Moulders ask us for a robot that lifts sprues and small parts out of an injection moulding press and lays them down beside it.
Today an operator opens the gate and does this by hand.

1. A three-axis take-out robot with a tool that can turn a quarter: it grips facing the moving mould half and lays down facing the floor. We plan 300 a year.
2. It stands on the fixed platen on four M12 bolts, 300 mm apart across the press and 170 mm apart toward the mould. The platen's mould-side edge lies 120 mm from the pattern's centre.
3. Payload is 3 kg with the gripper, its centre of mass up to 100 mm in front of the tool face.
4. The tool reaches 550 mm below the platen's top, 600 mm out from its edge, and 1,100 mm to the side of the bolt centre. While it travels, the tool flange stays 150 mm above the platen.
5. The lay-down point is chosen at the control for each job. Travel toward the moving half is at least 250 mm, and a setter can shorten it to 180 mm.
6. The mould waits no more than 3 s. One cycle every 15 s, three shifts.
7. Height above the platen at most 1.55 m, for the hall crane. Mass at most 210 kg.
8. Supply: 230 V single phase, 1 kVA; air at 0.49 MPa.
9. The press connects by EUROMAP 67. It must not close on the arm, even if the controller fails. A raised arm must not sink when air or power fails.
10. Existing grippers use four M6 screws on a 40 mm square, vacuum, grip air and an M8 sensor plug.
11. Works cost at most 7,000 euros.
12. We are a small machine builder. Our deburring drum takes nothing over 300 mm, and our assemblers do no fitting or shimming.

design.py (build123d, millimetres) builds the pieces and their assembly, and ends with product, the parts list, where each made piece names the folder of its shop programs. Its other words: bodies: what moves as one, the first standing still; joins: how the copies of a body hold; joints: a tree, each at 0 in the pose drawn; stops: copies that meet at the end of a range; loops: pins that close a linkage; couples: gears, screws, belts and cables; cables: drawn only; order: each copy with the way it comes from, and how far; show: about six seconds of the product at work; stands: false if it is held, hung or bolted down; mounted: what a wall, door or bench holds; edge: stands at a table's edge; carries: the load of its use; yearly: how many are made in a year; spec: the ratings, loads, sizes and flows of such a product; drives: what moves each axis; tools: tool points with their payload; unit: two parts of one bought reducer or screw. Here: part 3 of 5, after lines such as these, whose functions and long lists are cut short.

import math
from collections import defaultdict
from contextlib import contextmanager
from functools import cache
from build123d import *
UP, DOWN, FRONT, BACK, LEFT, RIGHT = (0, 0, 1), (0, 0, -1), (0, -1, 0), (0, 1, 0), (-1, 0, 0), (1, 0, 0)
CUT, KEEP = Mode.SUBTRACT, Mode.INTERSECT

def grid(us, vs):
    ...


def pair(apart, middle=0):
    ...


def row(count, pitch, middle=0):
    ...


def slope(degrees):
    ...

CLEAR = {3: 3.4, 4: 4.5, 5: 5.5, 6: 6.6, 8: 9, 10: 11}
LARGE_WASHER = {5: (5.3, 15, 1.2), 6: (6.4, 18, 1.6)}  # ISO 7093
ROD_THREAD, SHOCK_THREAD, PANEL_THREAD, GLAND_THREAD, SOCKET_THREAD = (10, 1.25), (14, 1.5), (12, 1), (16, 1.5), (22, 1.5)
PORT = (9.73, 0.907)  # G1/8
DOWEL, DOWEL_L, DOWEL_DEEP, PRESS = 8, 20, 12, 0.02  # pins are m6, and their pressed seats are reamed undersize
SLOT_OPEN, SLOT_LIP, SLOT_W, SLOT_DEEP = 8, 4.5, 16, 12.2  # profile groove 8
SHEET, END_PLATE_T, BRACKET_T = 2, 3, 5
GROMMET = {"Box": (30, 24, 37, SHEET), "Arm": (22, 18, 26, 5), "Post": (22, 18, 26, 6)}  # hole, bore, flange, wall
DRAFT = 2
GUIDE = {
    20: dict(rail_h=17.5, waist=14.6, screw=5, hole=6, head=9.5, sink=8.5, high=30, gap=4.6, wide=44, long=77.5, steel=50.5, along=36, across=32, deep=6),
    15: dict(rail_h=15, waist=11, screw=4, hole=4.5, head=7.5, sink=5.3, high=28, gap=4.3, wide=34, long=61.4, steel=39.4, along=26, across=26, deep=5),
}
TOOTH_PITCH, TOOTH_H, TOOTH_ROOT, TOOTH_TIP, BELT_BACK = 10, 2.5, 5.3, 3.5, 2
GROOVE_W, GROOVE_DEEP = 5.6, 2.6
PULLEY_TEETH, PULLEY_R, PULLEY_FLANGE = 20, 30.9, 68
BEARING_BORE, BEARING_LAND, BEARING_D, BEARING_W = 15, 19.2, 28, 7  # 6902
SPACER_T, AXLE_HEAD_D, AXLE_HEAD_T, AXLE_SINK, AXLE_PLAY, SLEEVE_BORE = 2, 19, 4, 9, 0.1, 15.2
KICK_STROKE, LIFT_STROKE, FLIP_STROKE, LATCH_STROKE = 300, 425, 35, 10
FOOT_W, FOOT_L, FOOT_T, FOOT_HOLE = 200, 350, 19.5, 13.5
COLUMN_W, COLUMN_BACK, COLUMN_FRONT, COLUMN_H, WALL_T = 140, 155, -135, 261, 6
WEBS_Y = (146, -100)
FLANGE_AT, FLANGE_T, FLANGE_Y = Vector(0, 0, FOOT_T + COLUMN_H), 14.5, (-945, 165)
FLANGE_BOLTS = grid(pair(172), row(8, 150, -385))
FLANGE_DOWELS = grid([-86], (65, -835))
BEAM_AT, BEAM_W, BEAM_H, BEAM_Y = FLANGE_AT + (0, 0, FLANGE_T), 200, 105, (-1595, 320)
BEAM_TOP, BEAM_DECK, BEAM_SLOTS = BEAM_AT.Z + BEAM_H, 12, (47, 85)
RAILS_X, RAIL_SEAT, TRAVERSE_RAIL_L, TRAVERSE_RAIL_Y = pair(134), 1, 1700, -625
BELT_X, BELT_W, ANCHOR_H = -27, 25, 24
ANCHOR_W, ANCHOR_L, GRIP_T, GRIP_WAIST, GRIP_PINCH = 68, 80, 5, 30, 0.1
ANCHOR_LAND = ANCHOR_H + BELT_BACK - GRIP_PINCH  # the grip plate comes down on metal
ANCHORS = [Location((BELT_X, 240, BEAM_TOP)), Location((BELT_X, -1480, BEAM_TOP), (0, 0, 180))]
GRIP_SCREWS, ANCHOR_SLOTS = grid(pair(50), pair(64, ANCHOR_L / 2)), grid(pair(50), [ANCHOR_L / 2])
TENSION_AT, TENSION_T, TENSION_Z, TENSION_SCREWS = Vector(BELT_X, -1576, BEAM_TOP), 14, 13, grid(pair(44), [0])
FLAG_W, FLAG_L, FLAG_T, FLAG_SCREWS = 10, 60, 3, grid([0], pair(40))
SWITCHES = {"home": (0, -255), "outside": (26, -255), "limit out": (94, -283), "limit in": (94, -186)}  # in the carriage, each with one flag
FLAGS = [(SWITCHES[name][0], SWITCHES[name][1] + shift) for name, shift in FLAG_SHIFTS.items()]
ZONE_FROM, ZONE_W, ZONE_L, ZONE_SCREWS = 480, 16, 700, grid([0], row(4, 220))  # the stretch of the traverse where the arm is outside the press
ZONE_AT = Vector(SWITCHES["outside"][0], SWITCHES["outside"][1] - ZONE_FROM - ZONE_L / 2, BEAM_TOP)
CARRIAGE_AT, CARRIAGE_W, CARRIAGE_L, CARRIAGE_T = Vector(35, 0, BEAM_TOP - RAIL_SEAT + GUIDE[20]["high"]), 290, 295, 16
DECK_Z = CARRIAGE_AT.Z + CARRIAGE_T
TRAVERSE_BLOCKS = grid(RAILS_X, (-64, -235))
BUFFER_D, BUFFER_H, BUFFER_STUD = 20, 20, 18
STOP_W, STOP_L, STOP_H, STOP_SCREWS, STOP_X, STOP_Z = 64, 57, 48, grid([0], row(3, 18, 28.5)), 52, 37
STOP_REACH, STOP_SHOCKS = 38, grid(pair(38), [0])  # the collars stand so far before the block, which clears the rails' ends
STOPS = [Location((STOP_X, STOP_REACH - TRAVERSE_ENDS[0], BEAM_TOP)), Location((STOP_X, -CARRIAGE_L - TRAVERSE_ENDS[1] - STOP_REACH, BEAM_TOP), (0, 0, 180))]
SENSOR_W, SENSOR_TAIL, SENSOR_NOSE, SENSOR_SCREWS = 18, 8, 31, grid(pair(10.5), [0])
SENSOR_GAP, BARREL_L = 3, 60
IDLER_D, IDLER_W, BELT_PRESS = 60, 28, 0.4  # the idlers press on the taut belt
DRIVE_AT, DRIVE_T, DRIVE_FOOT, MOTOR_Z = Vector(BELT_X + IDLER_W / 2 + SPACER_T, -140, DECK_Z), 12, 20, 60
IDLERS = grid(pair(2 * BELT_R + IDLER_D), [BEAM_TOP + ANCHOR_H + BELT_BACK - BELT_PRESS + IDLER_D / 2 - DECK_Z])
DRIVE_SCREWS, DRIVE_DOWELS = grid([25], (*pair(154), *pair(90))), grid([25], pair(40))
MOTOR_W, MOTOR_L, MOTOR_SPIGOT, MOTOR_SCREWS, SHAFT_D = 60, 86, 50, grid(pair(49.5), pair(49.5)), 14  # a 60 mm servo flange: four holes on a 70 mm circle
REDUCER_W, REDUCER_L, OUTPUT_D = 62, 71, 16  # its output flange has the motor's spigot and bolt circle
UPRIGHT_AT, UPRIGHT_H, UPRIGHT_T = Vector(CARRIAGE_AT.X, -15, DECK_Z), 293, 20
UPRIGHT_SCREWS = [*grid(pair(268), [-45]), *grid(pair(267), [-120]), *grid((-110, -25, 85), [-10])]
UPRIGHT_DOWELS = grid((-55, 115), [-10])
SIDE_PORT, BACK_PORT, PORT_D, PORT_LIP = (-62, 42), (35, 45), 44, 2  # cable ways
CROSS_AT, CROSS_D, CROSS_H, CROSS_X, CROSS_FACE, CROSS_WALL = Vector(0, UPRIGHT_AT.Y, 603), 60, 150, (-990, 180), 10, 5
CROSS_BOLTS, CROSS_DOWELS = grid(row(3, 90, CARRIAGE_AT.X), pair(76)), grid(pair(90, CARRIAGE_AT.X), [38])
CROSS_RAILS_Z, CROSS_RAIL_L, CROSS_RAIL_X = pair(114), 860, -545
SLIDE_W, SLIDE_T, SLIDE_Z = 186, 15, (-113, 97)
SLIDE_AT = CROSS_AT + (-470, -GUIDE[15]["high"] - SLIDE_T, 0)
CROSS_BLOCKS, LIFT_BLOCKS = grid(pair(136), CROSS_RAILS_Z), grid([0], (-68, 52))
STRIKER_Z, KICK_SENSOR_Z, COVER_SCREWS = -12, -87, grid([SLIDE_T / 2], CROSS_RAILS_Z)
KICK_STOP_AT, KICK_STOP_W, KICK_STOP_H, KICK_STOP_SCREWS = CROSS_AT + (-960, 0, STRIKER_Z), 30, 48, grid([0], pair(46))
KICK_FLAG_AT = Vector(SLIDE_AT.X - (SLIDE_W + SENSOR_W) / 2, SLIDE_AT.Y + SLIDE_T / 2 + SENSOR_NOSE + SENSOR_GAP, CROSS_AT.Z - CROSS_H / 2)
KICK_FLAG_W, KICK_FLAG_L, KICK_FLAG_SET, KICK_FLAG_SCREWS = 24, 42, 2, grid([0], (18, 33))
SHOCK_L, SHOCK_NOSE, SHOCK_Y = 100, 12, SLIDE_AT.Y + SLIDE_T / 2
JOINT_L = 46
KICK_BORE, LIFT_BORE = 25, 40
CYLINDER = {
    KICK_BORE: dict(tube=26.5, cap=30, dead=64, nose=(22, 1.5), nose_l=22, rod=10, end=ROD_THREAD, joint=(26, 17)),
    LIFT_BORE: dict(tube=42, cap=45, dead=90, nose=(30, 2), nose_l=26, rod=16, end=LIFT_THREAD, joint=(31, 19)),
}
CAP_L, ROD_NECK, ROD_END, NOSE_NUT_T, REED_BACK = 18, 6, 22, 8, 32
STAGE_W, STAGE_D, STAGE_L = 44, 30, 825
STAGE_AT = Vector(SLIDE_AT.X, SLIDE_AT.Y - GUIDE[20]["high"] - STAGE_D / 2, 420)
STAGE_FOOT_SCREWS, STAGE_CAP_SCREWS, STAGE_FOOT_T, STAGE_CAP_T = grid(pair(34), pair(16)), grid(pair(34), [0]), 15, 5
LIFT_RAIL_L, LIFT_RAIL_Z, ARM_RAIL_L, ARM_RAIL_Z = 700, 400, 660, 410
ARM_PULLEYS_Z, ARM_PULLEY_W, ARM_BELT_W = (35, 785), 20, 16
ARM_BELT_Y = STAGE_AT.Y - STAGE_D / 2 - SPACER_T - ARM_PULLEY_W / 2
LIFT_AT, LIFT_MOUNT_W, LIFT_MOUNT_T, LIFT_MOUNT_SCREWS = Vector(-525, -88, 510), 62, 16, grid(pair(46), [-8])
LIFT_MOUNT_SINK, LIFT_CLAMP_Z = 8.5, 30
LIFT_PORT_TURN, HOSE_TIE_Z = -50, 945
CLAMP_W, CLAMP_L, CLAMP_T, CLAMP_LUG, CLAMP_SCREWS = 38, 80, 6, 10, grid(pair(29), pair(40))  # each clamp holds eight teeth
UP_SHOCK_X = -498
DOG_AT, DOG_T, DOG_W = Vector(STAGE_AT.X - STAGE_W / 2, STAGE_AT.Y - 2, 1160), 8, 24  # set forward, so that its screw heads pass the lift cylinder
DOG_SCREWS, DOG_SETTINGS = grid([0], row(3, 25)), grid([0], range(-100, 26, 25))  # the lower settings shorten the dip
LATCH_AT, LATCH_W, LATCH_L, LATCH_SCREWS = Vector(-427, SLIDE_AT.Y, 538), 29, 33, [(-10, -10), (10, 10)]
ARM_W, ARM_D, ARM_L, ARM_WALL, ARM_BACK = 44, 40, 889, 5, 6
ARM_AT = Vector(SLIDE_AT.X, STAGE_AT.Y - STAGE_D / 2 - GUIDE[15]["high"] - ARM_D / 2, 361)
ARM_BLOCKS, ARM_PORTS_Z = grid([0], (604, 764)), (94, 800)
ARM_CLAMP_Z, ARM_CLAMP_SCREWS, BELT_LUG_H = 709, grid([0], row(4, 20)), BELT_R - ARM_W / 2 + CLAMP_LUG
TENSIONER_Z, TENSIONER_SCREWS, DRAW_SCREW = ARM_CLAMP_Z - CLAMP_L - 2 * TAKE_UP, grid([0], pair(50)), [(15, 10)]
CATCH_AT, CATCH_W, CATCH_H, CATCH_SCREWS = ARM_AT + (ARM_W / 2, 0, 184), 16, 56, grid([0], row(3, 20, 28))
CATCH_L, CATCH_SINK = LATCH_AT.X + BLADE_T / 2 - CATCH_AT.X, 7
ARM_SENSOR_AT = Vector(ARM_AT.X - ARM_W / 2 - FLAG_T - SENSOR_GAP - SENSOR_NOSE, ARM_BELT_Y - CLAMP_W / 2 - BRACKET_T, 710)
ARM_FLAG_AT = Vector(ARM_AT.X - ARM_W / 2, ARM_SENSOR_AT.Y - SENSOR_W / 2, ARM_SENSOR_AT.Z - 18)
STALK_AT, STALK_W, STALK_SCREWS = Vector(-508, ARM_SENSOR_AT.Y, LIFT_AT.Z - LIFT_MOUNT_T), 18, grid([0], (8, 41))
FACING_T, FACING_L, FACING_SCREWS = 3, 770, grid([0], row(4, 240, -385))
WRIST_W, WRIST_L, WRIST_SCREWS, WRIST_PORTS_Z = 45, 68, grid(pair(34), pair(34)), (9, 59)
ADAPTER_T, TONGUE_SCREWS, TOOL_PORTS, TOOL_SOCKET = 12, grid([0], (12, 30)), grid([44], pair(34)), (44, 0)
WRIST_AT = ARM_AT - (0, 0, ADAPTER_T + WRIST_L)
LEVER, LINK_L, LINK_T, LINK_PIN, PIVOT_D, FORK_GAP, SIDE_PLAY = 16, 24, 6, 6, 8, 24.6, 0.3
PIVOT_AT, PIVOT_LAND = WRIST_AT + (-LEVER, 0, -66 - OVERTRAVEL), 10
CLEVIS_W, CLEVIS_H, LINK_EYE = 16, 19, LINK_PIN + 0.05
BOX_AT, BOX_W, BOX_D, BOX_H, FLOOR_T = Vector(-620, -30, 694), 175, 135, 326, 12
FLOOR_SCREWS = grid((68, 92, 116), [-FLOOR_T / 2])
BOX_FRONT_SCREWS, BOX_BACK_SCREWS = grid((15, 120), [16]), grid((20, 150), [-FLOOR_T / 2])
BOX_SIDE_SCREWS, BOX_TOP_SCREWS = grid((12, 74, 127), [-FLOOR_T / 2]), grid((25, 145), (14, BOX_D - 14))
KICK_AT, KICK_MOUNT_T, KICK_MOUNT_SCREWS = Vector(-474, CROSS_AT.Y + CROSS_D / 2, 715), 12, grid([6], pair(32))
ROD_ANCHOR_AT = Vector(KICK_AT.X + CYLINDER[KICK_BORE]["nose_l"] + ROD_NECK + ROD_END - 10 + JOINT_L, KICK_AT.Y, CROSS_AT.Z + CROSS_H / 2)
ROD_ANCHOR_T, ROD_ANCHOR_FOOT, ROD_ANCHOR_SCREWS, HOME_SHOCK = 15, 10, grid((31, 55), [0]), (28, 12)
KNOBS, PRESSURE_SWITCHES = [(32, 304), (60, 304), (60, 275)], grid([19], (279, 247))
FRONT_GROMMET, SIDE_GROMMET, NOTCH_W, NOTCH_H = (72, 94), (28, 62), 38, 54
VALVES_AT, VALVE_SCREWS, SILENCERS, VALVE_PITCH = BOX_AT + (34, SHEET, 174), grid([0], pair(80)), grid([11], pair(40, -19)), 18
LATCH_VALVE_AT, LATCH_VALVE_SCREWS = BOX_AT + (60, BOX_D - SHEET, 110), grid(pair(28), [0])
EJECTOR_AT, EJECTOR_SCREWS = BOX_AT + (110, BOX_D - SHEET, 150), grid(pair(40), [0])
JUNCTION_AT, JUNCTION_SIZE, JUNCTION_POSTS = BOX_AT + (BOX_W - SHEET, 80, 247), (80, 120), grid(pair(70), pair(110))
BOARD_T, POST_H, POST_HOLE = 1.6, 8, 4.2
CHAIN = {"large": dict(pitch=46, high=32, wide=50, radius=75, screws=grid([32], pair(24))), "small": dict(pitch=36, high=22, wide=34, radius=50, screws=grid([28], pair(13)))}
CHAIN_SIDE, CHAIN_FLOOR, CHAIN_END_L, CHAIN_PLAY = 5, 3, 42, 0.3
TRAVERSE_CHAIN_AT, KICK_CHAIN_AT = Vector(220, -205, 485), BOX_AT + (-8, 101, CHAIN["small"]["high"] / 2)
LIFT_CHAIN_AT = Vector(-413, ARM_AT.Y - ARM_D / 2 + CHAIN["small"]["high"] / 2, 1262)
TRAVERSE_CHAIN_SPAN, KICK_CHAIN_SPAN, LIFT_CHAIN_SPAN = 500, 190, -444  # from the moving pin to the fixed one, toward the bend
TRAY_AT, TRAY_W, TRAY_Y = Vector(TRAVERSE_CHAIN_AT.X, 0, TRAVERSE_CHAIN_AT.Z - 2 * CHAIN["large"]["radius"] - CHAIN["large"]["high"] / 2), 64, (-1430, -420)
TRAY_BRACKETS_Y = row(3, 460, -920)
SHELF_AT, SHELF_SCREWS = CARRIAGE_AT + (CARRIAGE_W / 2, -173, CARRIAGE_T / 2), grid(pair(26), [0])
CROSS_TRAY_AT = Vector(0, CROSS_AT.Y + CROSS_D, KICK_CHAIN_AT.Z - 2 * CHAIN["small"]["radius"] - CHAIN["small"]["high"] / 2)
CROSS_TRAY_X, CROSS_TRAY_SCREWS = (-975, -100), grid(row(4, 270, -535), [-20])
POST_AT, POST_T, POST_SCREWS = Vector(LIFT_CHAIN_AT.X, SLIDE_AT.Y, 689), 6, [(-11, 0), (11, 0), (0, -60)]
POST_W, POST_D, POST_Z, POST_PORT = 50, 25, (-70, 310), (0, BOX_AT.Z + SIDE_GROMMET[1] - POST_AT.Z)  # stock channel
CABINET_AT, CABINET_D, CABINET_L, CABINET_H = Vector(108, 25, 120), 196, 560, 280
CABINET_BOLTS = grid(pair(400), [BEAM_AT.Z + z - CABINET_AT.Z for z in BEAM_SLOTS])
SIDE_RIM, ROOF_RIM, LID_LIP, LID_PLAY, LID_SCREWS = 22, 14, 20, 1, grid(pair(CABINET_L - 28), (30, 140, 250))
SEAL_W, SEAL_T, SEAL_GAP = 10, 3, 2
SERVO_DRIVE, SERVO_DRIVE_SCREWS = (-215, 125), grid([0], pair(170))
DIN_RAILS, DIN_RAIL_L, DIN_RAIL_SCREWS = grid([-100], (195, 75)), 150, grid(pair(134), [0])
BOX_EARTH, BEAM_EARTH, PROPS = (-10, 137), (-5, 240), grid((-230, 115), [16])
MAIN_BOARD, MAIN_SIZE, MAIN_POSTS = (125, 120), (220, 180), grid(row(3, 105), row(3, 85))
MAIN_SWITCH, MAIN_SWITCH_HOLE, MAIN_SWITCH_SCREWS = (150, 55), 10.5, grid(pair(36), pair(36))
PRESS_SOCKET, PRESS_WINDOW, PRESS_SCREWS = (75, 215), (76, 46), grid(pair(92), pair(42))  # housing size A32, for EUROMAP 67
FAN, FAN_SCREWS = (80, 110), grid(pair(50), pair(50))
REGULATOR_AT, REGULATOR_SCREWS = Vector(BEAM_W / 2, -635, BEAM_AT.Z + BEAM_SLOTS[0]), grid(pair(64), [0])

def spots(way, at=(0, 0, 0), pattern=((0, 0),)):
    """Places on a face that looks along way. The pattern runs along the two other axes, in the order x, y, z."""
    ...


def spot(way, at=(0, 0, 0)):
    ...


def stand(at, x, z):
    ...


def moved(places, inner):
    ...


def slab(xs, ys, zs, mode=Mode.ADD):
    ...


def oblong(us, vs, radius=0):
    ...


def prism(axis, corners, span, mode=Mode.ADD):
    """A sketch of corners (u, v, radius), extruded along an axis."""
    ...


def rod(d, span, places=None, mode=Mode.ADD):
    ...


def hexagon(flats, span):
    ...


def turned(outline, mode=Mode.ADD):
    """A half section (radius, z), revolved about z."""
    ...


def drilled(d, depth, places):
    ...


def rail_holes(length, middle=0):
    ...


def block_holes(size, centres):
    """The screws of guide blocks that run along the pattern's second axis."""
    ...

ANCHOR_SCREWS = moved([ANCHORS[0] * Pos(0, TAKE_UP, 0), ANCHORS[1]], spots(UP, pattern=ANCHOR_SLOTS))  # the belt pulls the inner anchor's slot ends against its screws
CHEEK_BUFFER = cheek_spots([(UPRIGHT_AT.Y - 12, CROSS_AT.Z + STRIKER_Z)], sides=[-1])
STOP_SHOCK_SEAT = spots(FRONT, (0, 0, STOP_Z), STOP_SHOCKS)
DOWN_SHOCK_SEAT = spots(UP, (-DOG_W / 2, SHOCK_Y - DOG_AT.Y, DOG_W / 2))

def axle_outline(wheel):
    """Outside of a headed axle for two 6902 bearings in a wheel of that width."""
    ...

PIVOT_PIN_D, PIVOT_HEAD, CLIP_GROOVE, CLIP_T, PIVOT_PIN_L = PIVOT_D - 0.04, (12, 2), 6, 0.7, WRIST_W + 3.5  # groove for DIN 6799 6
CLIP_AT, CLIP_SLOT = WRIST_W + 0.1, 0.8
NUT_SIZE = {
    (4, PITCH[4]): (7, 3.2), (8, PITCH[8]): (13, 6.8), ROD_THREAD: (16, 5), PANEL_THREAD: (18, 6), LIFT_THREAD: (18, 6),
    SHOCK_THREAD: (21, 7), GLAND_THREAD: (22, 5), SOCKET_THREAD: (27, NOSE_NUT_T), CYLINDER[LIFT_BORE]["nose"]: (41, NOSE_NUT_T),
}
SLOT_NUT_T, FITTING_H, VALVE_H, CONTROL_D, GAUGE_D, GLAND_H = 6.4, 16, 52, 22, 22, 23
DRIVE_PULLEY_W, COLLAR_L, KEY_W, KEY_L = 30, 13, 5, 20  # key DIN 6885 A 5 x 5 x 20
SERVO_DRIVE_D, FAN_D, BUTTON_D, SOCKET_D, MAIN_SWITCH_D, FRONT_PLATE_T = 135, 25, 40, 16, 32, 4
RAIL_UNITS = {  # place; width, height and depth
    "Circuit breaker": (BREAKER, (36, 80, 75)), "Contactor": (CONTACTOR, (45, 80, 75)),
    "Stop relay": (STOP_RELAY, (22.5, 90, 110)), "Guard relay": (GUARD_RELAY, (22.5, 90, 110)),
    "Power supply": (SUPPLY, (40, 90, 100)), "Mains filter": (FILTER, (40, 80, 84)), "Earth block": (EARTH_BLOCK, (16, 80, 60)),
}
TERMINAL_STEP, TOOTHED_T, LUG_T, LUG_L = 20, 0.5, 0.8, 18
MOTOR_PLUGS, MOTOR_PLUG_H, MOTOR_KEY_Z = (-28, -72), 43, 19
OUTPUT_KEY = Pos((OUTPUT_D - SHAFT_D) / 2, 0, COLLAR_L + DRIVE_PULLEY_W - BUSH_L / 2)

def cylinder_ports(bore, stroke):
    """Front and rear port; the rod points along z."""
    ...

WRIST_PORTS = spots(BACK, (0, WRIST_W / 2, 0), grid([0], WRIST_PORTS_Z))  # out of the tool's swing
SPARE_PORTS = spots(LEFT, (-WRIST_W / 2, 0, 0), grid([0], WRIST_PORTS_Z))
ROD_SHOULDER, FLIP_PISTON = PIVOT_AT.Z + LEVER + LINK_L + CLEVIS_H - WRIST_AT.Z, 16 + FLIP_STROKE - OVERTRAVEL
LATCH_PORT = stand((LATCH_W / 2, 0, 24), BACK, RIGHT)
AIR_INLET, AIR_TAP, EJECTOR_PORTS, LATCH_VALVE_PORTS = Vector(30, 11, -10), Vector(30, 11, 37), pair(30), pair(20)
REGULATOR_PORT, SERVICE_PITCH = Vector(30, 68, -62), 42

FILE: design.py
@cache
def make_filter_regulator():
    x, y, z = REGULATOR_PORT
    with BuildPart() as unit:
        prism("x", oblong(pair(84), (z - 20, 12), 4), (0, SHEET))
        slab((SHEET, x + 20), pair(40), pair(40, z))
        for side in pair(2 * SERVICE_PITCH):  # shut-off valve before the regulator, soft-start valve after it
            slab(pair(40, x), pair(40, side), pair(40, z))
        rod(30, (20, 34), [Pos(x, -SERVICE_PITCH, z)])
        slab(pair(36, x), pair(8, -SERVICE_PITCH), (z + 34, z + 48))  # handle, with an eye for a padlock
        drilled(7, 8, spots(BACK, (x + 8, 4 - SERVICE_PITCH, z + 41)))
        for d, span in ((30, (20, 58)), (36, (-92, -20)), (22, (-102, -92)), (10, (-120, -102))):  # knob, bowl and drain
            rod(d, span, [Pos(x, 0, z)])
        rod(15, pair(2 * y), spots(BACK, (x, 0, z)))
        rod(32, (20, 30), spots(RIGHT, (x, 0, z)))  # gauge
        drilled(CLEAR[6], SHEET, spots(LEFT, pattern=REGULATOR_SCREWS))
    return unit.part


@cache
def make_pivot_clip():
    with BuildPart() as clip:
        rod(12, (0, CLIP_T))
        rod(CLIP_GROOVE, (0, CLIP_T), mode=CUT)
        slab((0, 6), pair(5.3), (0, CLIP_T), CUT)
    return clip.part


@cache
def make_silencer():
    with BuildPart() as silencer:
        turned([(0, -6), (PORT[0] / 2, -6), (PORT[0] / 2, 4), (5.5, 4), (4, 20), (0, 20)])
        hexagon(13, (0, 4))
    return silencer.part


@cache
def make_ejector():
    with BuildPart() as ejector:
        prism("z", oblong(pair(60), pair(20), 2), (0, 30))
        rod(9, (0, 5), spots(UP, (0, 0, 30), grid(EJECTOR_PORTS, [0])) + spots(BACK, (0, 10, 15)))  # push-in ports
        drilled(4, 8, spots(DOWN, pattern=EJECTOR_SCREWS))
    return ejector.part


@cache
def make_flow_control():
    with BuildPart() as control:
        prism("z", oblong(pair(26), pair(16), 3), (-CONTROL_D, 0))
        rod(PANEL_THREAD[0], (0, 12))
        rod(5, (12, 17))
        rod(11, (17, 26))
    return control.part


@cache
def make_pressure_switch():
    with BuildPart() as switch:
        prism("z", oblong(pair(22), pair(22), 2), (0, 8))
        slab(pair(16), (0, 7), (7.5, 8), CUT)
        rod(PANEL_THREAD[0], (-GAUGE_D, 0))
    return switch.part


@cache
def make_grommet(kind):
    *sizes, wall = GROMMET[kind]
    hole, bore, flange = (d / 2 for d in sizes)
    with BuildPart() as grommet:
        turned([(bore, -wall - 2), (flange, -wall - 2), (flange, -wall), (hole, -wall), (hole, 0), (flange, 0), (flange, 2), (bore, 2)])
    return grommet.part


@cache
def make_edge_guard():
    with BuildPart() as guard:
        prism("y", oblong(pair(SHEET + 4), (-2, 7), 1.5), pair(NOTCH_W - 1))
        slab(pair(SHEET - 0.4), pair(NOTCH_W), (0, 7), CUT)
    return guard.part


def chain_bend(size):
    return math.degrees(2 * math.asin(CHAIN[size]["pitch"] / 2 / CHAIN[size]["radius"]))


def chain_cheeks(size, span, eye=None, pin=None, back=5):
    """Two side plates along x. The end with the eyes keeps their outer half, the end with the pins their inner half."""
    high, edge, bend = CHAIN[size]["high"], CHAIN[size]["wide"] / 2, chain_bend(size) + 5
    inner = edge - CHAIN_SIDE / 2 - CHAIN_PLAY / 2
    with BuildSketch(Plane.XZ) as side:
        with Locations((sum(span) / 2, 0)):
            SlotCenterToCenter(span[1] - span[0], high)
    extrude(side.sketch, amount=edge, both=True)
    slab(pair(200), pair(2 * (edge - CHAIN_SIDE)), pair(high), CUT)
    for x, angles in ((eye, (180 + back, 180 - bend)), (pin, (-back, bend))):
        if x is None:
            continue
        with BuildSketch(Plane.XZ) as swing:
            with Locations((x, 0)):
                Circle(high / 2 + CHAIN_PLAY)
                for angle in angles:
                    Rectangle(high, high + CHAIN_PLAY, rotation=angle, align=(Align.MIN, Align.CENTER))
        if x == eye:
            extrude(swing.sketch, amount=inner + CHAIN_PLAY, both=True, mode=CUT)
            rod(high / 4 + 0.2, pair(2 * edge), spots(BACK, (x, 0, 0)), CUT)
        else:
            for way, y in ((BACK, inner), (FRONT, -inner)):
                extrude(Pos(0, y, 0) * swing.sketch, amount=CHAIN_SIDE, dir=way, mode=CUT)
                rod(high / 4, (inner, edge), spots(way, (x, 0, 0)))


@cache
def make_chain_link(size):
    c = CHAIN[size]
    with BuildPart() as link:
        chain_cheeks(size, (0, c["pitch"]), eye=0, pin=c["pitch"])
        for z in pair(c["high"] - 2):
            slab(pair(c["pitch"] / 2, c["pitch"] / 2), pair(c["wide"] - 2 * CHAIN_SIDE - 1), pair(2, z))
            slab(pair(10, c["pitch"] / 2), pair(c["wide"] - CHAIN_SIDE), pair(2, z))
    return link.part


@cache
def make_chain_bracket(size, toward):
    """toward -1: the moving end, with pins; 1: the fixed end, with eyes."""
    c = CHAIN[size]
    base, span = -toward * c["high"] / 2, (toward * (c["high"] / 2 + 3), toward * CHAIN_END_L)
    with BuildPart() as bracket:
        chain_cheeks(size, sorted((0, toward * (CHAIN_END_L - c["high"] / 2 - 1))), back=chain_bend(size) + 5, **{"eye" if toward > 0 else "pin": 0})
        for y in pair(c["wide"] - CHAIN_SIDE):
            slab(span, pair(CHAIN_SIDE, y), pair(c["high"]))
        slab(span, pair(c["wide"]), (base, base + toward * CHAIN_FLOOR))
        rod(CLEAR[4], pair(c["high"]), spots(UP, pattern=[(toward * u, v) for u, v in c["screws"]]), CUT)
    return bracket.part


@cache
def make_servo_drive():
    with BuildPart() as drive:
        slab(pair(42), pair(182), (0, 3))
        slab(pair(42), pair(156), (3, SERVO_DRIVE_D))
        for z in row(8, 10, 50):  # heat sink
            slab((-21, -11), pair(156), pair(6, z), CUT)
        drilled(CLEAR[4], 3, spots(DOWN, pattern=SERVO_DRIVE_SCREWS))
    return drive.part


@cache
def make_din_rail():  # EN 60715, 35 x 7.5
    half = [(12.5, 1), (12.5, 7.5), (17.5, 7.5), (17.5, 6.5), (13.5, 6.5), (13.5, 0)]
    with BuildPart() as rail:
        prism("x", half + [(-y, z) for y, z in half[::-1]], pair(DIN_RAIL_L))
        drilled(CLEAR[4], 1, spots(DOWN, pattern=DIN_RAIL_SCREWS))
    return rail.part


@cache
def make_rail_unit(name):
    wide, high, deep = RAIL_UNITS[name][1]
    with BuildPart() as unit:
        slab(pair(wide), pair(high), (4.5, deep - TERMINAL_STEP))
        slab(pair(wide), pair(45), (deep - TERMINAL_STEP, deep))
        slab(pair(wide), pair(34), (4.5, 7.5), CUT)
        slab(pair(wide), pair(35), (6.45, 7.5), CUT)
    return unit.part


@cache
def make_fan():
    with BuildPart() as fan:
        prism("z", oblong(pair(60), pair(60), 4), (0, FAN_D))
        rod(57, (0, FAN_D), mode=CUT)
        rod(26, (0, FAN_D - 2))
        with Locations((0, 0, 1.5)):
            with PolarLocations(20, 4, 45):
                Box(20, 3, 3)
        with Locations((0, 0, 13)):
            with PolarLocations(19, 7):
                Box(15, 14, 1, rotation=(45, 0, 0))
        drilled(4, FAN_D, spots(DOWN, pattern=FAN_SCREWS))
    return fan.part


@cache
def make_air_filter():
    with BuildPart() as guard:
        prism("z", oblong(pair(62), pair(62), 5), (0, FRONT_PLATE_T))
        rod(58, (0, FRONT_PLATE_T + 5))
        rod(54, (0, FRONT_PLATE_T + 3), mode=CUT)  # holds the mat, which is not drawn
        for y in row(6, 8):
            slab(pair(2 * math.sqrt(26**2 - (abs(y) + 3) ** 2)), pair(6, y), (0, FRONT_PLATE_T + 5), CUT)
        drilled(CLEAR[4], FRONT_PLATE_T, spots(DOWN, pattern=FAN_SCREWS))
    return guard.part


@cache
def make_lid_seal():
    wide, high = 2 * LID_SCREWS[-1][0], CABINET_H - 2 * ROOF_RIM + SEAL_W
    with BuildPart() as seal:
        for out, mode in ((SEAL_W, Mode.ADD), (-SEAL_W, CUT)):
            slab((0, SEAL_T), pair(wide + out), pair(high + out, CABINET_H / 2), mode)
        drilled(CLEAR[4], SEAL_T, spots(LEFT, pattern=LID_SCREWS))
    return seal.part


@cache
def make_main_switch():
    with BuildPart() as switch:
        prism("z", oblong(pair(45), pair(45), 3), (-MAIN_SWITCH_D, -SHEET))
        drilled(4, 12, spots(UP, (0, 0, -SHEET), MAIN_SWITCH_SCREWS))
        slab(pair(5), pair(5), (-8, 0), CUT)
    return switch.part


@cache
def make_main_switch_handle():
    with BuildPart() as handle:
        prism("z", oblong(pair(48), pair(48), 3), (0, FRONT_PLATE_T))
        slab(pair(5), pair(5), (-8, 0))
        rod(34, (0, 12))
        slab(pair(8), pair(34), (12, 26))
        drilled(6.5, 8, spots(RIGHT, (4, 9, 19)))  # for a padlock
        drilled(CLEAR[4], FRONT_PLATE_T, spots(DOWN, pattern=MAIN_SWITCH_SCREWS))
    return handle.part


@cache
def make_press_socket():
    with BuildPart() as socket:
        prism("z", oblong(pair(102), pair(56), 4), (0, FRONT_PLATE_T))
        prism("z", oblong(pair(82), pair(54), 4), (0, 28))
        prism("z", oblong(*map(pair, PRESS_WINDOW), 2), (10, 28), CUT)
        for y in pair(23):  # two inserts of 25 poles
            slab(pair(66), pair(20, y), (-SOCKET_D, 22))
        drilled(CLEAR[4], FRONT_PLATE_T, spots(DOWN, pattern=PRESS_SCREWS))
    return socket.part


@cache
def make_gland():
    with BuildPart() as gland:
        turned([(0, -8), (8, -8), (8, 8), (9.5, 8), (9.5, 19), (7.5, GLAND_H), (0, GLAND_H)])
        hexagon(19, (0, 5.5))
        rod(10, (-8, GLAND_H), mode=CUT)
    return gland.part


@cache
def make_stop_button():
    with BuildPart() as button:
        turned([(0, -BUTTON_D), (10, -BUTTON_D), (10, -14), (11, -14), (11, 0), (15, 0), (15, 8), (9, 10), (9, 18), (20, 18), (20, 26), (12, 31), (0, 32)])
    return button.part


@cache
def make_panel_socket():
    with BuildPart() as socket:
        turned([(0, -SOCKET_D), (11, -SOCKET_D), (11, 0), (15, 0), (15, 3), (12, 3), (12, 14), (10, 14), (10, 4), (0, 4)])
        slab(pair(2), (8.5, 11), (4, 14))  # key
    return socket.part


# ---------------------------------------------------------------- where each copy stands, in the order of assembly

PLACES, BODIES, JOINS, STEPS, SCREW_NAMES = defaultdict(list), defaultdict(list), [], [[]], {}


def copies(piece, body, places):
    places = places if isinstance(places, list) else [places if isinstance(places, Location) else Pos(places)]
    names = [f"{piece}-{len(PLACES[piece]) + k + 1}" for k in range(len(places))]
    PLACES[piece] += places
    BODIES[body] += names
    return names


def step(names, way, travel=80):
    STEPS[-1].append({"put": names, "in_place": way} if isinstance(way, str) else {"put": names, "from": list(way), "travel": travel} if STEPS[-1] else {"put": names})
    return names


def put(piece, body, places, way=UP, travel=80):
    return step(copies(piece, body, places), way, travel)


def its_way(*moves):
    """The last step's way out, in several straight moves."""
    STEPS[-1][-1] = {"put": STEPS[-1][-1]["put"], "path": [list(move) for move in moves]}


def outward(place):
    return tuple(round(v, 5) for v in Plane(place).z_dir)


def fit(piece, body, places, travel=40):
    """Copies that come in along their own z."""
    return [name for way in dict.fromkeys(map(outward, places)) for name in put(piece, body, [p for p in places if outward(p) == way], way, travel)]


def screws(size, length, body, places, head="Cap", reach=20):
    piece = f"{head} screw M{size}x{length}"
    SCREW_NAMES[piece] = f"{'ISO4762' if head == 'Cap' else 'ISO7380'} M{size}x{length}"
    return fit(piece, body, places, length + reach)


def join(how, names, others):
    JOINS.extend([name, other, how] for name, other in zip(names, others * len(names)))


@contextmanager
def group(name, way, travel):
    STEPS.append([])
    yield
    steps = STEPS.pop()
    STEPS[-1] += [{"group": name, "steps": steps}, {"put": ["@" + name], "from": list(way), "travel": travel}]


def lifted(places, by):
    return moved(places, [Pos(0, 0, by)])


def dowels(body, places, seat):
    join("press", fit("Dowel pin", body, lifted(places, -DOWEL_L / 2)), [seat])


def washered_screws(size, length, body, places, head="Button"):
    """Screws on large washers, for plastic covers and for slots in aluminium."""
    fit(f"Large washer M{size}", body, places)
    screws(size, length, body, lifted(places, LARGE_WASHER[size][2]), head)


def flags(piece, body, places, holes=FLAG_SCREWS):
    fit(piece, body, places)
    screws(4, 8, body, moved(places, spots(UP, (0, 0, FLAG_T), holes)), "Button")


def square_switch(place):
    fit("Proximity switch", "slide", [place])
    screws(3, 25, "slide", moved([place], spots(UP, (0, 0, SENSOR_W), SENSOR_SCREWS)))


def absorber(body, place, nut):
    """A shock absorber with its lock nut, and the steel collar that ends the stroke. Gives the collar."""
    put("Shock absorber", body, place, -Vector(outward(place)), 110)
    fit("Shock nut", body, nut, 100)
    return fit("Stop collar", body, [place], 30)


def clinch_nuts(body, places, sheet):
    join("press", fit("Clinch nut", body, places, 5), sheet)


def earth_lug(places):
    """A ring terminal on a toothed washer, which bites through the paint. Gives the place of its nut or screw."""
    fit("Toothed washer", "frame", places, 20)
    fit("Earth terminal", "frame", lifted(places, TOOTHED_T), 20)
    return lifted(places, TOOTHED_T + LUG_T)


def earth_stud(places, sheet):
    join("press", put("Earth stud", "frame", lifted(places, -SHEET), -Vector(outward(places[0])), 20), sheet)
    fit("Nut M4", "frame", earth_lug(places), 20)


def slot_nuts(body, places, way, travel):
    put("Slot nut", body, lifted(places, -SLOT_LIP), way, travel)


def wheel(piece, kind, name, body, place, width):
    """A wheel on two bearings and a headed axle."""
    way = outward(place)
    with group(name, way, 60):
        rim = put(piece, name, lifted([place], SPACER_T))
        for z, side in ((0, -Vector(way)), (width - BEARING_W, way)):
            seat = lifted([place], SPACER_T + z)
            if z:
                put(f"{kind} sleeve", body, lifted([place], SPACER_T + BEARING_W), way, 30)
            outer = copies("Bearing outer ring", name, seat)
            step(outer + copies("Bearing inner ring", body, seat), side, 20)
            join("press", outer, rim)
        put(f"{kind} axle", body, place, way, 50)
        put("Axle spacer", body, place, -Vector(way), 10)


def cylinder(name, bore, stroke, place, body, rod_body, switches, elbows):
    """A round cylinder, nose first through its mount, with its nut, elbows and floating joint."""
    c, way = CYLINDER[bore], outward(place)
    thick, nut, coupling = (LIFT_MOUNT_T, "Lift rod nut", "Lift floating joint") if bore == LIFT_BORE else (KICK_MOUNT_T, "Rod nut", "Floating joint")
    end = c["nose_l"] + ROD_NECK + ROD_END - 10
    unit = copies(f"{name} cylinder", body, place) + copies(f"{name} rod", rod_body, place) + copies(f"{name} switch", body, switches)
    step(unit, -Vector(way), 80)
    put(f"Nut M{c['nose'][0]}", body, place * Pos(0, 0, thick), way, 45)
    put(nut, rod_body, place * Pos(0, 0, end - NUT_SIZE[c["end"]][1]), way, 20)
    put(coupling, rod_body, place * Location((0, 0, end + JOINT_L), (180, 0, 0)), way, 20)
    for elbow, port in zip(elbows, cylinder_ports(bore, stroke)):
        fit(elbow, body, [place * port], 15)


@cache
def chain_pins(size, count, span, travel):
    """Pins (along, across) of a chain whose moving end has gone so far toward its bend."""
    pitch, r = CHAIN[size]["pitch"], CHAIN[size]["radius"]

    def path(s, run):
        turn = min(max((s - run) / r, 0), math.pi)
        return (travel + min(s, run) + r * math.sin(turn) - max(s - run - math.pi * r, 0), r - r * math.cos(turn))

    run = (count * pitch - math.pi * r + span - travel) / 2
    for _ in range(8):
        s, pins = 0, [path(0, run)]
        for _ in range(count):
            for _ in range(8):
                s += pitch - math.dist(path(s, run), pins[-1])
            pins.append(path(s, run))
        run += (span - pins[-1][0]) / 2
    return pins

CHAINS = {  # joint: size, links, span, frame, moving body, fixed body, chain travel for each mm of the joint
    "traverse": ("large", 22, TRAVERSE_CHAIN_SPAN, stand(TRAVERSE_CHAIN_AT, FRONT, DOWN), "carriage", "frame", 1),
    "kick": ("small", 14, KICK_CHAIN_SPAN, stand(KICK_CHAIN_AT, LEFT, DOWN), "slide", "carriage", 1),
    "lift": ("small", 19, LIFT_CHAIN_SPAN, stand(LIFT_CHAIN_AT, UP, BACK), "arm", "slide", -2),
}


def chain_heads(joint, value=0):
    pins = chain_pins(*CHAINS[joint][:3], value * CHAINS[joint][-1])
    return [math.degrees(math.atan2(abs(b[1] - a[1]), b[0] - a[0])) for a, b in zip(pins, pins[1:])]


def chain_angles(joint, value=0):
    heads = [0, *chain_heads(joint, value)]
    return [b - a for a, b in zip(heads, heads[1:])]


def chain_places(joint):
    """Each link, and last the fixed bracket."""
    return [CHAINS[joint][3] * Location((u, 0, w), (0, -head, 0)) for (u, w), head in zip(chain_pins(*CHAINS[joint][:3], 0), [*chain_heads(joint), 180])]


def chain_end(joint, toward):
    """Body, place and screw seats of a chain's moving (-1) or fixed (1) bracket."""
    size, _, _, frame, moving, fixed, _ = CHAINS[joint]
    body, place = (fixed, chain_places(joint)[-1]) if toward > 0 else (moving, frame * Rot(180 * (joint == "lift"), 0, 0))
    floor = CHAIN[size]["high"] / 2 - CHAIN_FLOOR
    return body, place, moved([place], spots((0, 0, toward), (0, 0, -toward * floor), [(toward * u, v) for u, v in CHAIN[size]["screws"]]))


def chain_nuts(joint, toward, thick, sheet):
    body, _, seats = chain_end(joint, toward)
    clinch_nuts(body, moved(seats, spots(DOWN, (0, 0, -CHAIN_FLOOR - thick))), sheet)


def hang_chain(joint):
    size = CHAINS[joint][0].title()
    for piece, toward in (("start", -1), ("end", 1)):
        body, place, seats = chain_end(joint, toward)
        put(f"{size} chain {piece}", body, place, outward(seats[0]), 40)
        screws(4, 8, body, seats, "Button")
    for k, place in enumerate(chain_places(joint)[:-1]):
        put(f"{size} chain link", f"{joint} link {k + 1}", place, "opened")  # a chain comes whole and snaps onto its brackets


# Screws go in with medium thread locker, and the wrist's pins with retaining compound. Earth screws stay dry, on toothed washers.
# Base (MIG fillet welds) and traverse beam
foot = put("Foot plate", "frame", Location())
webs = put("Web plate", "frame", [Pos(0, y, FOOT_T) for y in WEBS_Y])
belly = put("Belly plate", "frame", Pos(0, 0, FOOT_T))
sides = put("Side plate", "frame", [Pos(x, 0, FOOT_T) for x in pair(COLUMN_W - WALL_T)], UP, 300)
flange = put("Flange plate", "frame", FLANGE_AT)
join("weld", webs + belly + sides, foot)
for plate in belly + webs:
    join("weld", sides, [plate])
join("weld", sides + webs, flange)
dowels("frame", spots(UP, BEAM_AT, FLANGE_DOWELS), flange[0])
put("Traverse beam", "frame", BEAM_AT)
screws(10, 30, "frame", spots(DOWN, FLANGE_AT, FLANGE_BOLTS))

RAIL_AT = Vector(0, 0, BEAM_TOP - RAIL_SEAT)
put("Traverse rail", "frame", spots(UP, RAIL_AT, grid(RAILS_X, [TRAVERSE_RAIL_Y])))
screws(5, 20, "frame", lifted(spots(UP, RAIL_AT, grid(RAILS_X, rail_holes(TRAVERSE_RAIL_L, TRAVERSE_RAIL_Y))), GUIDE[20]["rail_h"] - GUIDE[20]["sink"]))
put("Traverse block", "carriage", spots(UP, RAIL_AT, TRAVERSE_BLOCKS), BACK, 620)
flags("Sensor flag", "frame", spots(UP, (0, 0, BEAM_TOP), FLAGS))
flags("Zone strip", "frame", spots(UP, ZONE_AT), ZONE_SCREWS)
put("Belt anchor", "frame", ANCHORS)
washered_screws(6, 40, "frame", lifted(ANCHOR_SCREWS, ANCHOR_LAND), "Cap")
put("Tension block", "frame", TENSION_AT)
screws(6, 35, "frame", spots(UP, TENSION_AT + (0, 0, ANCHOR_H), TENSION_SCREWS))
screws(6, 35, "frame", spots(FRONT, TENSION_AT + (0, -TENSION_T / 2, TENSION_Z)))  # draws the belt to 700 N
TRAY_BOLTS = spots(RIGHT, BEAM_AT + (BEAM_W / 2, 0, 0), grid(TRAY_BRACKETS_Y, BEAM_SLOTS))
BOX_BOLTS = spots(RIGHT, (BEAM_W / 2, CABINET_AT.Y, CABINET_AT.Z), CABINET_BOLTS)
REGULATOR_BOLTS = spots(RIGHT, REGULATOR_AT, REGULATOR_SCREWS)
slot_nuts("frame", TRAY_BOLTS + REGULATOR_BOLTS, FRONT, 1200)
slot_nuts("frame", BOX_BOLTS, BACK, 600)

# Carriage and servo drive
with group("carriage", UP, 100):
    deck = put("Carriage plate", "carriage", CARRIAGE_AT)
    dowels("carriage", spots(UP, UPRIGHT_AT, UPRIGHT_DOWELS) + spots(UP, DRIVE_AT, DRIVE_DOWELS), deck[0])
    upright = put("Carriage upright", "carriage", UPRIGHT_AT)
    screws(6, 20, "carriage", spots(DOWN, UPRIGHT_AT - (0, 0, 9), UPRIGHT_SCREWS))
    dowels("carriage", spots(BACK, CROSS_AT, CROSS_DOWELS), upright[0])
    ports = spots(BACK, UPRIGHT_AT, [BACK_PORT]) + spots(RIGHT, UPRIGHT_AT + (CARRIAGE_W / 2 + SIDE_PORT[0] * slope(DRAFT) / 2, 0, 0), [SIDE_PORT])
    join("press", fit("Port sleeve", "carriage", lifted(ports, -UPRIGHT_T - PORT_LIP)), upright)
screws(5, 16, "carriage", spots(UP, (0, 0, DECK_Z - 5.5), block_holes(20, TRAVERSE_BLOCKS)))
OUTPUT = spot(LEFT, DRIVE_AT + (DRIVE_T, 0, MOTOR_Z))
MOTOR = OUTPUT * Pos(0, 0, -REDUCER_L)
with group("drive", UP, 25):
    put("Drive bracket", "carriage", DRIVE_AT)
    output_shaft = copies("Reducer output", "drive pulley", OUTPUT)
    step(copies("Reducer", "carriage", OUTPUT) + copies("Reducer input", "rotor", OUTPUT) + output_shaft, RIGHT)
    screws(5, 16, "carriage", spots(LEFT, DRIVE_AT + (5.5, 0, MOTOR_Z), MOTOR_SCREWS))
    with group("motor", RIGHT, 80):
        step(copies("Servo rotor", "rotor", MOTOR) + copies("Servo motor", "carriage", MOTOR), UP)
        put("Key", "rotor", MOTOR * Pos(0, 0, MOTOR_KEY_Z), BACK, 50)
    screws(5, 16, "carriage", moved([MOTOR], spots(DOWN, (0, 0, -8), MOTOR_SCREWS)))
    put("Key", "drive pulley", OUTPUT * OUTPUT_KEY, BACK, 20)
    bush = copies("Taper bush", "drive pulley", OUTPUT * Pos(0, 0, COLLAR_L))
    step(copies("Drive pulley", "drive pulley", OUTPUT * Pos(0, 0, COLLAR_L)) + bush, LEFT)
    join("clamp", bush, output_shaft)
    for k, place in enumerate(spots(LEFT, DRIVE_AT, IDLERS)):
        wheel("Idler", "Idler", f"idler {k + 1}", "carriage", place, IDLER_W)
        screws(8, 45, "carriage", lifted([place], axle_outline(IDLER_W)[-1][1]))
its_way((0, 0, 25), (0, -300, 0))
screws(6, 35, "carriage", spots(UP, DRIVE_AT + (0, 0, DRIVE_FOOT), DRIVE_SCREWS))
its_way((0, 0, 140), (0, -300, 0))
belt = put("Traverse belt", "frame", Pos(BELT_X, (ANCHORS[0].position.Y + ANCHORS[1].position.Y) / 2, BEAM_TOP + ANCHOR_H), "threaded")
put("Belt wrap", "carriage", Pos(BELT_X, DRIVE_AT.Y, DECK_Z + MOTOR_Z), "threaded")
put("Grip plate", "frame", lifted(ANCHORS, ANCHOR_LAND))  # each shuts eight teeth into its anchor
screws(5, 16, "frame", moved(ANCHORS, spots(UP, (0, 0, ANCHOR_LAND + GRIP_T), GRIP_SCREWS)))
put("Stop block", "frame", STOPS)
screws(8, 45, "frame", moved(STOPS, spots(UP, (0, 0, STOP_H - 15), STOP_SCREWS)))
end_collars = [absorber("frame", seat * Pos(0, 0, STOP_REACH), [seat]) for seat in moved(STOPS, STOP_SHOCK_SEAT)]  # two at each end
fit("Traverse switch", "carriage", spots(UP, (0, 0, BEAM_TOP + FLAG_T + SENSOR_GAP), SWITCHES.values()), 60)
fit("Panel nut", "carriage", spots(UP, (0, 0, DECK_Z), SWITCHES.values()), 30)

# Crosswise beam
ALONG_X = [Rot(0, 0, -90)]
with group("crosswise", BACK, 60):
    put("Crosswise beam", "carriage", CROSS_AT)
    fit("Crosswise rail", "carriage", moved(spots(FRONT, CROSS_AT, grid([CROSS_RAIL_X], CROSS_RAILS_Z)), ALONG_X))
    screws(4, 20, "carriage", lifted(spots(FRONT, CROSS_AT, grid(rail_holes(CROSS_RAIL_L, CROSS_RAIL_X), CROSS_RAILS_Z)), GUIDE[15]["rail_h"] - GUIDE[15]["sink"]))
    put("Crosswise block", "slide", moved(spots(FRONT, CROSS_AT + (SLIDE_AT.X, 0, 0), CROSS_BLOCKS), ALONG_X), LEFT, 650)
    slot_nuts("carriage", spots(UP, ROD_ANCHOR_AT, ROD_ANCHOR_SCREWS), RIGHT, 600)
    put("Kick flag", "carriage", KICK_FLAG_AT, DOWN)
    screws(4, 8, "carriage", lifted(spots(DOWN, KICK_FLAG_AT, KICK_FLAG_SCREWS), SHEET), "Button")
screws(8, 30, "carriage", spots(BACK, CROSS_AT + (0, CROSS_FACE, 0), CROSS_BOLTS), reach=70)
fit("Rubber buffer", "carriage", CHEEK_BUFFER)

# Telescopic arm on its slide plate
STAGE_BACK, STAGE_FRONT = STAGE_AT + (0, STAGE_D / 2, 0), STAGE_AT - (0, STAGE_D / 2, 0)
with group("telescope", FRONT, 150):
    put("Middle stage", "stage", STAGE_AT)
    fit("Lift rail", "stage", spots(BACK, STAGE_BACK + (0, 0, LIFT_RAIL_Z)))
    screws(5, 16, "stage", lifted(spots(BACK, STAGE_BACK, grid([0], rail_holes(LIFT_RAIL_L, LIFT_RAIL_Z))), GUIDE[20]["rail_h"] - GUIDE[20]["sink"]))
    fit("Arm rail", "stage", spots(FRONT, STAGE_FRONT + (0, 0, ARM_RAIL_Z)))
    screws(4, 16, "stage", lifted(spots(FRONT, STAGE_FRONT, grid([0], rail_holes(ARM_RAIL_L, ARM_RAIL_Z))), GUIDE[15]["rail_h"] - GUIDE[15]["sink"]))
    put("Lift block", "slide", spots(BACK, (STAGE_AT.X, STAGE_BACK.Y, SLIDE_AT.Z), LIFT_BLOCKS), DOWN, 320)
    put("Arm block", "arm", spots(FRONT, (STAGE_AT.X, STAGE_FRONT.Y, ARM_AT.Z), ARM_BLOCKS), UP, 360)
    for name, place in zip(("lower pulley", "upper pulley"), spots(FRONT, STAGE_FRONT, grid([0], ARM_PULLEYS_Z))):
        wheel("Arm pulley", "Pulley", name, "stage", place, ARM_PULLEY_W)
        screws(6, 25, "stage", lifted([place], axle_outline(ARM_PULLEY_W)[-1][1] - AXLE_SINK))
    arm_belt = put("Arm belt", "stage", Pos(STAGE_AT.X, ARM_BELT_Y, STAGE_AT.Z + sum(ARM_PULLEYS_Z) / 2), "threaded")
    put("Arm", "arm", ARM_AT, FRONT)
    screws(4, 10, "arm", spots(FRONT, ARM_AT + (0, ARM_D / 2 - ARM_BACK, 0), block_holes(15, ARM_BLOCKS)), reach=50)
    put("Arm grommet", "arm", spots(RIGHT, ARM_AT + (ARM_W / 2, 0, 0), grid([0], ARM_PORTS_Z)), RIGHT, 20)
    flags("Sensor flag", "arm", spots(LEFT, ARM_FLAG_AT))
    put("Slide plate", "slide", SLIDE_AT, BACK)
    screws(5, 12, "slide", spots(BACK, SLIDE_AT + (0, SLIDE_T - 8, 0), block_holes(20, LIFT_BLOCKS)))
    put("Lift mount", "slide", LIFT_AT, LEFT)
    screws(8, 20, "slide", spots(BACK, (LIFT_AT.X, SLIDE_AT.Y + SLIDE_T - LIFT_MOUNT_SINK, LIFT_AT.Z), LIFT_MOUNT_SCREWS))
    put("Belt bracket", "arm", ARM_AT + (ARM_W / 2, 0, ARM_CLAMP_Z), RIGHT)
    screws(4, 20, "arm", spots(RIGHT, ARM_AT + (ARM_W / 2 + 15, 0, ARM_CLAMP_Z), ARM_CLAMP_SCREWS))
    put("Belt tensioner", "arm", ARM_AT + (ARM_W / 2, 0, TENSIONER_Z), RIGHT)
    washered_screws(5, 30, "arm", spots(RIGHT, ARM_AT + (ARM_W / 2 + BELT_LUG_H, 0, TENSIONER_Z), TENSIONER_SCREWS), "Cap")
    for body, way, z in (("slide", LEFT, LIFT_AT.Z + LIFT_CLAMP_Z), *(("arm", RIGHT, ARM_AT.Z + z) for z in (TENSIONER_Z, ARM_CLAMP_Z))):
        land = spot(way, (STAGE_AT.X, ARM_BELT_Y, z)) * Pos(0, 0, PULLEY_R)
        put("Belt clamp", body, land)
        its_way(Vector(way) * -GROOVE_DEEP, Vector(FRONT if body == "slide" else BACK) * 80)
        screws(4, 18, body, moved([land], spots(UP, (0, 0, BELT_BACK + CLAMP_LUG), CLAMP_SCREWS)))
    screws(5, 100, "arm", spots(UP, ARM_AT + (ARM_W / 2, 0, ARM_CLAMP_Z + CLAMP_L / 2), DRAW_SCREW))
screws(4, 12, "slide", spots(FRONT, SLIDE_AT + (0, 7.5, 0), block_holes(15, CROSS_BLOCKS)))
LATCH = spot(FRONT, LATCH_AT)
step(copies("Latch cylinder", "slide", LATCH) + copies("Latch pin", "latch", LATCH), RIGHT)
screws(4, 40, "slide", lifted(spots(FRONT, LATCH_AT, LATCH_SCREWS), LATCH_L))
fit("Elbow 4", "slide", [LATCH * LATCH_PORT])
put("Catch", "arm", CATCH_AT, RIGHT)
screws(5, 25, "arm", spots(RIGHT, CATCH_AT + (CATCH_L - CATCH_SINK, 0, 0), CATCH_SCREWS))
put("Sensor stalk", "slide", STALK_AT, FRONT)
screws(4, 12, "slide", spots(FRONT, STALK_AT, STALK_SCREWS))
ARM_SENSOR = stand(ARM_SENSOR_AT, DOWN, FRONT)
square_switch(ARM_SENSOR)

# Kick cylinder on the valve box's floor
KICK = stand(KICK_AT, UP, RIGHT)
KICK_SWITCHES = [KICK * Pos(0, 0, -REED_BACK - z) for z in (0, KICK_STROKE)]
with group("kick drive", BACK, 160):
    put("Box floor", "slide", BOX_AT)
    put("Kick mount", "slide", KICK_AT)
    screws(5, 16, "slide", spots(DOWN, (KICK_AT.X, KICK_AT.Y, BOX_AT.Z - 6), KICK_MOUNT_SCREWS))
    cylinder("Kick", KICK_BORE, KICK_STROKE, KICK, "slide", "carriage", KICK_SWITCHES, ("Speed control 6", "Elbow 6"))
screws(5, 20, "slide", spots(FRONT, (BOX_AT.X, SLIDE_AT.Y + 6, BOX_AT.Z), FLOOR_SCREWS))
with group("rod anchor", RIGHT, 80):
    put("Rod anchor", "carriage", ROD_ANCHOR_AT)
    home_collar = absorber("carriage", spots(LEFT, (BOX_AT.X + BOX_W, ROD_ANCHOR_AT.Y, ROD_ANCHOR_AT.Z), [HOME_SHOCK])[0], spots(RIGHT, ROD_ANCHOR_AT + (ROD_ANCHOR_T, 0, 0), [HOME_SHOCK]))
put("Rod nut", "carriage", spot(RIGHT, (ROD_ANCHOR_AT.X + ROD_ANCHOR_T, KICK_AT.Y, KICK_AT.Z)), RIGHT)
screws(6, 20, "carriage", spots(UP, ROD_ANCHOR_AT + (0, 0, ROD_ANCHOR_FOOT), ROD_ANCHOR_SCREWS))
STRIKER = SLIDE_AT + (-SLIDE_W / 2, SLIDE_T / 2, STRIKER_Z)
with group("kick stop", FRONT, 80):
    put("Kick stop", "carriage", KICK_STOP_AT)
    kick_collar = absorber("carriage", spot(RIGHT, STRIKER - (BUFFER_H + KICK_STROKE, 0, 0)), spots(RIGHT, (KICK_STOP_AT.X + KICK_STOP_W / 2, SHOCK_Y, STRIKER.Z)))
screws(6, 45, "carriage", lifted(spots(FRONT, KICK_STOP_AT, KICK_STOP_SCREWS), KICK_STOP_H - 13))
striker = fit("Striker", "slide", spots(LEFT, STRIKER))
KICK_SENSOR = stand(SLIDE_AT + (-SLIDE_W / 2, SLIDE_T / 2, KICK_SENSOR_Z), UP, LEFT)
square_switch(KICK_SENSOR)

# Lift cylinder and stops
LIFT = stand(LIFT_AT, LEFT, DOWN) * Rot(0, 0, LIFT_PORT_TURN)
LIFT_SWITCHES = [stand(LIFT_AT + (0, 0, REED_BACK + z), LEFT, DOWN) for z in (0, LIFT_STROKE)]
cylinder("Lift", LIFT_BORE, LIFT_STROKE, LIFT, "slide", "stage", LIFT_SWITCHES, ("Inlet throttle", "Inlet throttle"))
HOSE_TIE = LIFT * Pos(0, 0, LIFT_AT.Z - HOSE_TIE_Z)
join("tie", put("Hose tie", "slide", HOSE_TIE, "tied"), ["Lift cylinder-1"])
with group("stage foot", DOWN, 110):
    put("Stage foot", "stage", STAGE_AT)
    up_collar = absorber("stage", spot(UP, (UP_SHOCK_X, SHOCK_Y, SLIDE_AT.Z + SLIDE_Z[0])), spots(DOWN, (UP_SHOCK_X, SHOCK_Y, STAGE_AT.Z - STAGE_FOOT_T)))
screws(5, 20, "stage", spots(DOWN, STAGE_AT - (0, 0, STAGE_FOOT_T - 6), STAGE_FOOT_SCREWS))
fit("Lift rod nut", "stage", spots(DOWN, (LIFT_AT.X, LIFT_AT.Y, STAGE_AT.Z - STAGE_FOOT_T)))
put("Stop dog", "stage", DOG_AT, LEFT)
screws(8, 20, "stage", lifted(spots(LEFT, DOG_AT, DOG_SCREWS), DOG_T), "Button")
down_collar = absorber("stage", spot(DOWN, (DOG_AT.X - DOG_W / 2, SHOCK_Y, SLIDE_AT.Z + SLIDE_Z[1] + LIFT_STROKE)), moved([Pos(DOG_AT)], DOWN_SHOCK_SEAT))
put("Stage cap", "stage", STAGE_AT + (0, 0, STAGE_L))
screws(5, 16, "stage", spots(UP, STAGE_AT + (0, 0, STAGE_L + STAGE_CAP_T), STAGE_CAP_SCREWS))

# Wrist
LEVER_PIN = PIVOT_AT + (LEVER, 0, LEVER)
ROD_PIN = LEVER_PIN + (0, 0, LINK_L)
FLIP_SWITCHES = [WRIST_AT + (x, -WRIST_W / 2, z) for x, z in zip(pair(10), (FLIP_PISTON, FLIP_PISTON - 2 * LEVER))]
with group("wrist", DOWN, 100):
    step(copies("Flip cylinder", "arm", WRIST_AT) + copies("Flip rod", "flip rod", WRIST_AT) + copies("Flip switch", "arm", [Pos(p) for p in FLIP_SWITCHES]), UP)
    clevis = put("Rod clevis", "flip rod", ROD_PIN, DOWN, 30)
    put("Wrist link", "wrist link", LEVER_PIN, DOWN, 30)
    join("press", fit("Clevis pin", "flip rod", lifted(spots(BACK, ROD_PIN), -CLEVIS_W / 2)), clevis)
    put("Wrist fork", "arm", WRIST_AT, DOWN)
    with group("flip plate", DOWN, 60):
        flip_plate = put("Flip plate", "tool plate", PIVOT_AT)
        join("press", fit("Pivot bush", "tool plate", lifted(spots(BACK, PIVOT_AT) + spots(FRONT, PIVOT_AT), FORK_GAP / 2 - SIDE_PLAY - 8)), flip_plate)
    join("press", fit("Lever pin", "tool plate", lifted(spots(BACK, LEVER_PIN), SIDE_PLAY - FORK_GAP / 2), 50), flip_plate)
    PIVOT = spot(BACK, PIVOT_AT - (0, WRIST_W / 2, 0))
    pivot_pin = put("Pivot pin", "arm", PIVOT, FRONT)
    join("snap", put("Pivot clip", "arm", PIVOT * Pos(0, 0, CLIP_AT), LEFT, 20), pivot_pin)
    put("Wrist adapter", "arm", ARM_AT)
    screws(5, 80, "arm", spots(UP, ARM_AT - (0, 0, 8), WRIST_SCREWS))
    fit("Speed control 4", "arm", moved([Pos(WRIST_AT)], WRIST_PORTS))
    fit("Port plug", "arm", moved([Pos(WRIST_AT)], SPARE_PORTS))
    fit("Tool fitting", "arm", spots(UP, ARM_AT, TOOL_PORTS))
    fit("Tool socket", "arm", spots(DOWN, ARM_AT - (0, 0, ADAPTER_T), [TOOL_SOCKET]))
screws(5, 12, "arm", spots(RIGHT, ARM_AT + (ARM_W / 2, 0, 0), TONGUE_SCREWS), "Button")
FACING_AT = ARM_AT + (0, -ARM_D / 2, ARM_L)
with group("facing", FRONT, 80):
    chain_nuts("lift", -1, FACING_T, put("Arm facing", "arm", FACING_AT))
screws(4, 8, "arm", lifted(spots(FRONT, FACING_AT, FACING_SCREWS), FACING_T), "Button")

# Trays and cable chains; the long tray is spot-welded to its brackets
with group("tray", RIGHT, 120):
    brackets = put("Tray bracket", "frame", [Pos(BEAM_W / 2, y, TRAY_AT.Z - SHEET) for y in TRAY_BRACKETS_Y])
    tray = put("Chain tray", "frame", TRAY_AT)
    join("weld", brackets, tray)
    chain_nuts("traverse", 1, SHEET, tray)
screws(6, 16, "frame", lifted(TRAY_BOLTS, BRACKET_T))
put("Chain shelf", "carriage", SHELF_AT, RIGHT)
screws(5, 12, "carriage", lifted(spots(RIGHT, SHELF_AT, SHELF_SCREWS), BRACKET_T))
with group("crosswise tray", BACK, 80):
    chain_nuts("kick", 1, SHEET, put("Crosswise tray", "carriage", CROSS_TRAY_AT))
screws(5, 8, "carriage", lifted(spots(BACK, CROSS_TRAY_AT, CROSS_TRAY_SCREWS), SHEET), "Button")
put("Chain post", "slide", POST_AT, RIGHT)
screws(5, 16, "slide", lifted(spots(FRONT, POST_AT, POST_SCREWS), POST_T))
fit("Post grommet", "slide", spots(BACK, POST_AT, [POST_PORT]), 20)
for name in CHAINS:
    hang_chain(name)

# Valve box
VALVES, EJECTOR, JUNCTION = spot(BACK, VALVES_AT), spot(FRONT, EJECTOR_AT), spot(LEFT, JUNCTION_AT) * Pos(0, 0, POST_H - SHEET)
with group("valve box", UP, 120):
    box = put("Valve box", "slide", BOX_AT)
    box_back = put("Valve box back", "slide", BOX_AT, BACK)
    join("weld", box_back, box)
    for k, sheet in enumerate((box, box_back)):
        clinch_nuts("slide", spots(DOWN, BOX_AT + (0, 0, BOX_H - SHEET), BOX_TOP_SCREWS[k::2]), sheet)
    join("press", put("Clinch standoff", "slide", lifted(spots(LEFT, JUNCTION_AT, JUNCTION_POSTS), -SHEET), RIGHT, 20), box)
    put("Junction board", "slide", JUNCTION, LEFT, 200)
    screws(3, 6, "slide", moved([JUNCTION], spots(UP, (0, 0, BOARD_T), JUNCTION_POSTS)))
    fit("Box grommet", "slide", spots(FRONT, BOX_AT, [FRONT_GROMMET]) + spots(RIGHT, BOX_AT + (BOX_W, 0, 0), [SIDE_GROMMET]))
    fit("Valve terminal", "slide", [VALVES], 30)
    screws(4, 8, "slide", lifted(spots(FRONT, VALVES_AT, VALVE_SCREWS), SHEET), "Button")
    fit("Vacuum ejector", "slide", [EJECTOR], 30)
    fit("Latch valve", "slide", spots(FRONT, LATCH_VALVE_AT), 30)
    screws(4, 8, "slide", lifted(spots(BACK, EJECTOR_AT, EJECTOR_SCREWS) + spots(BACK, LATCH_VALVE_AT, LATCH_VALVE_SCREWS), SHEET), "Button")
    put("Flow control", "slide", lifted(spots(FRONT, BOX_AT, KNOBS), -SHEET), BACK, 40)
    fit("Pressure switch", "slide", spots(FRONT, BOX_AT, PRESSURE_SWITCHES))
    fit("Panel nut", "slide", spots(FRONT, BOX_AT, KNOBS) + spots(BACK, BOX_AT + (0, SHEET, 0), PRESSURE_SWITCHES))
screws(4, 8, "slide", spots(UP, BOX_AT + (0, 0, SHEET), BOX_FRONT_SCREWS) + spots(BACK, BOX_AT + (0, BOX_D, 0), BOX_BACK_SCREWS), "Button")

# Control box and air supply
PANEL, NEAR_END, FAR_END = CABINET_AT + (SHEET, 0, 0), CABINET_AT - (0, CABINET_L / 2, 0), CABINET_AT + (0, CABINET_L / 2, 0)
MAIN = spots(RIGHT, CABINET_AT, [MAIN_BOARD])[0] * Pos(0, 0, POST_H)
fit("Box spacer", "frame", BOX_BOLTS + spots(RIGHT, (BEAM_W / 2, CABINET_AT.Y, CABINET_AT.Z), [BEAM_EARTH]))
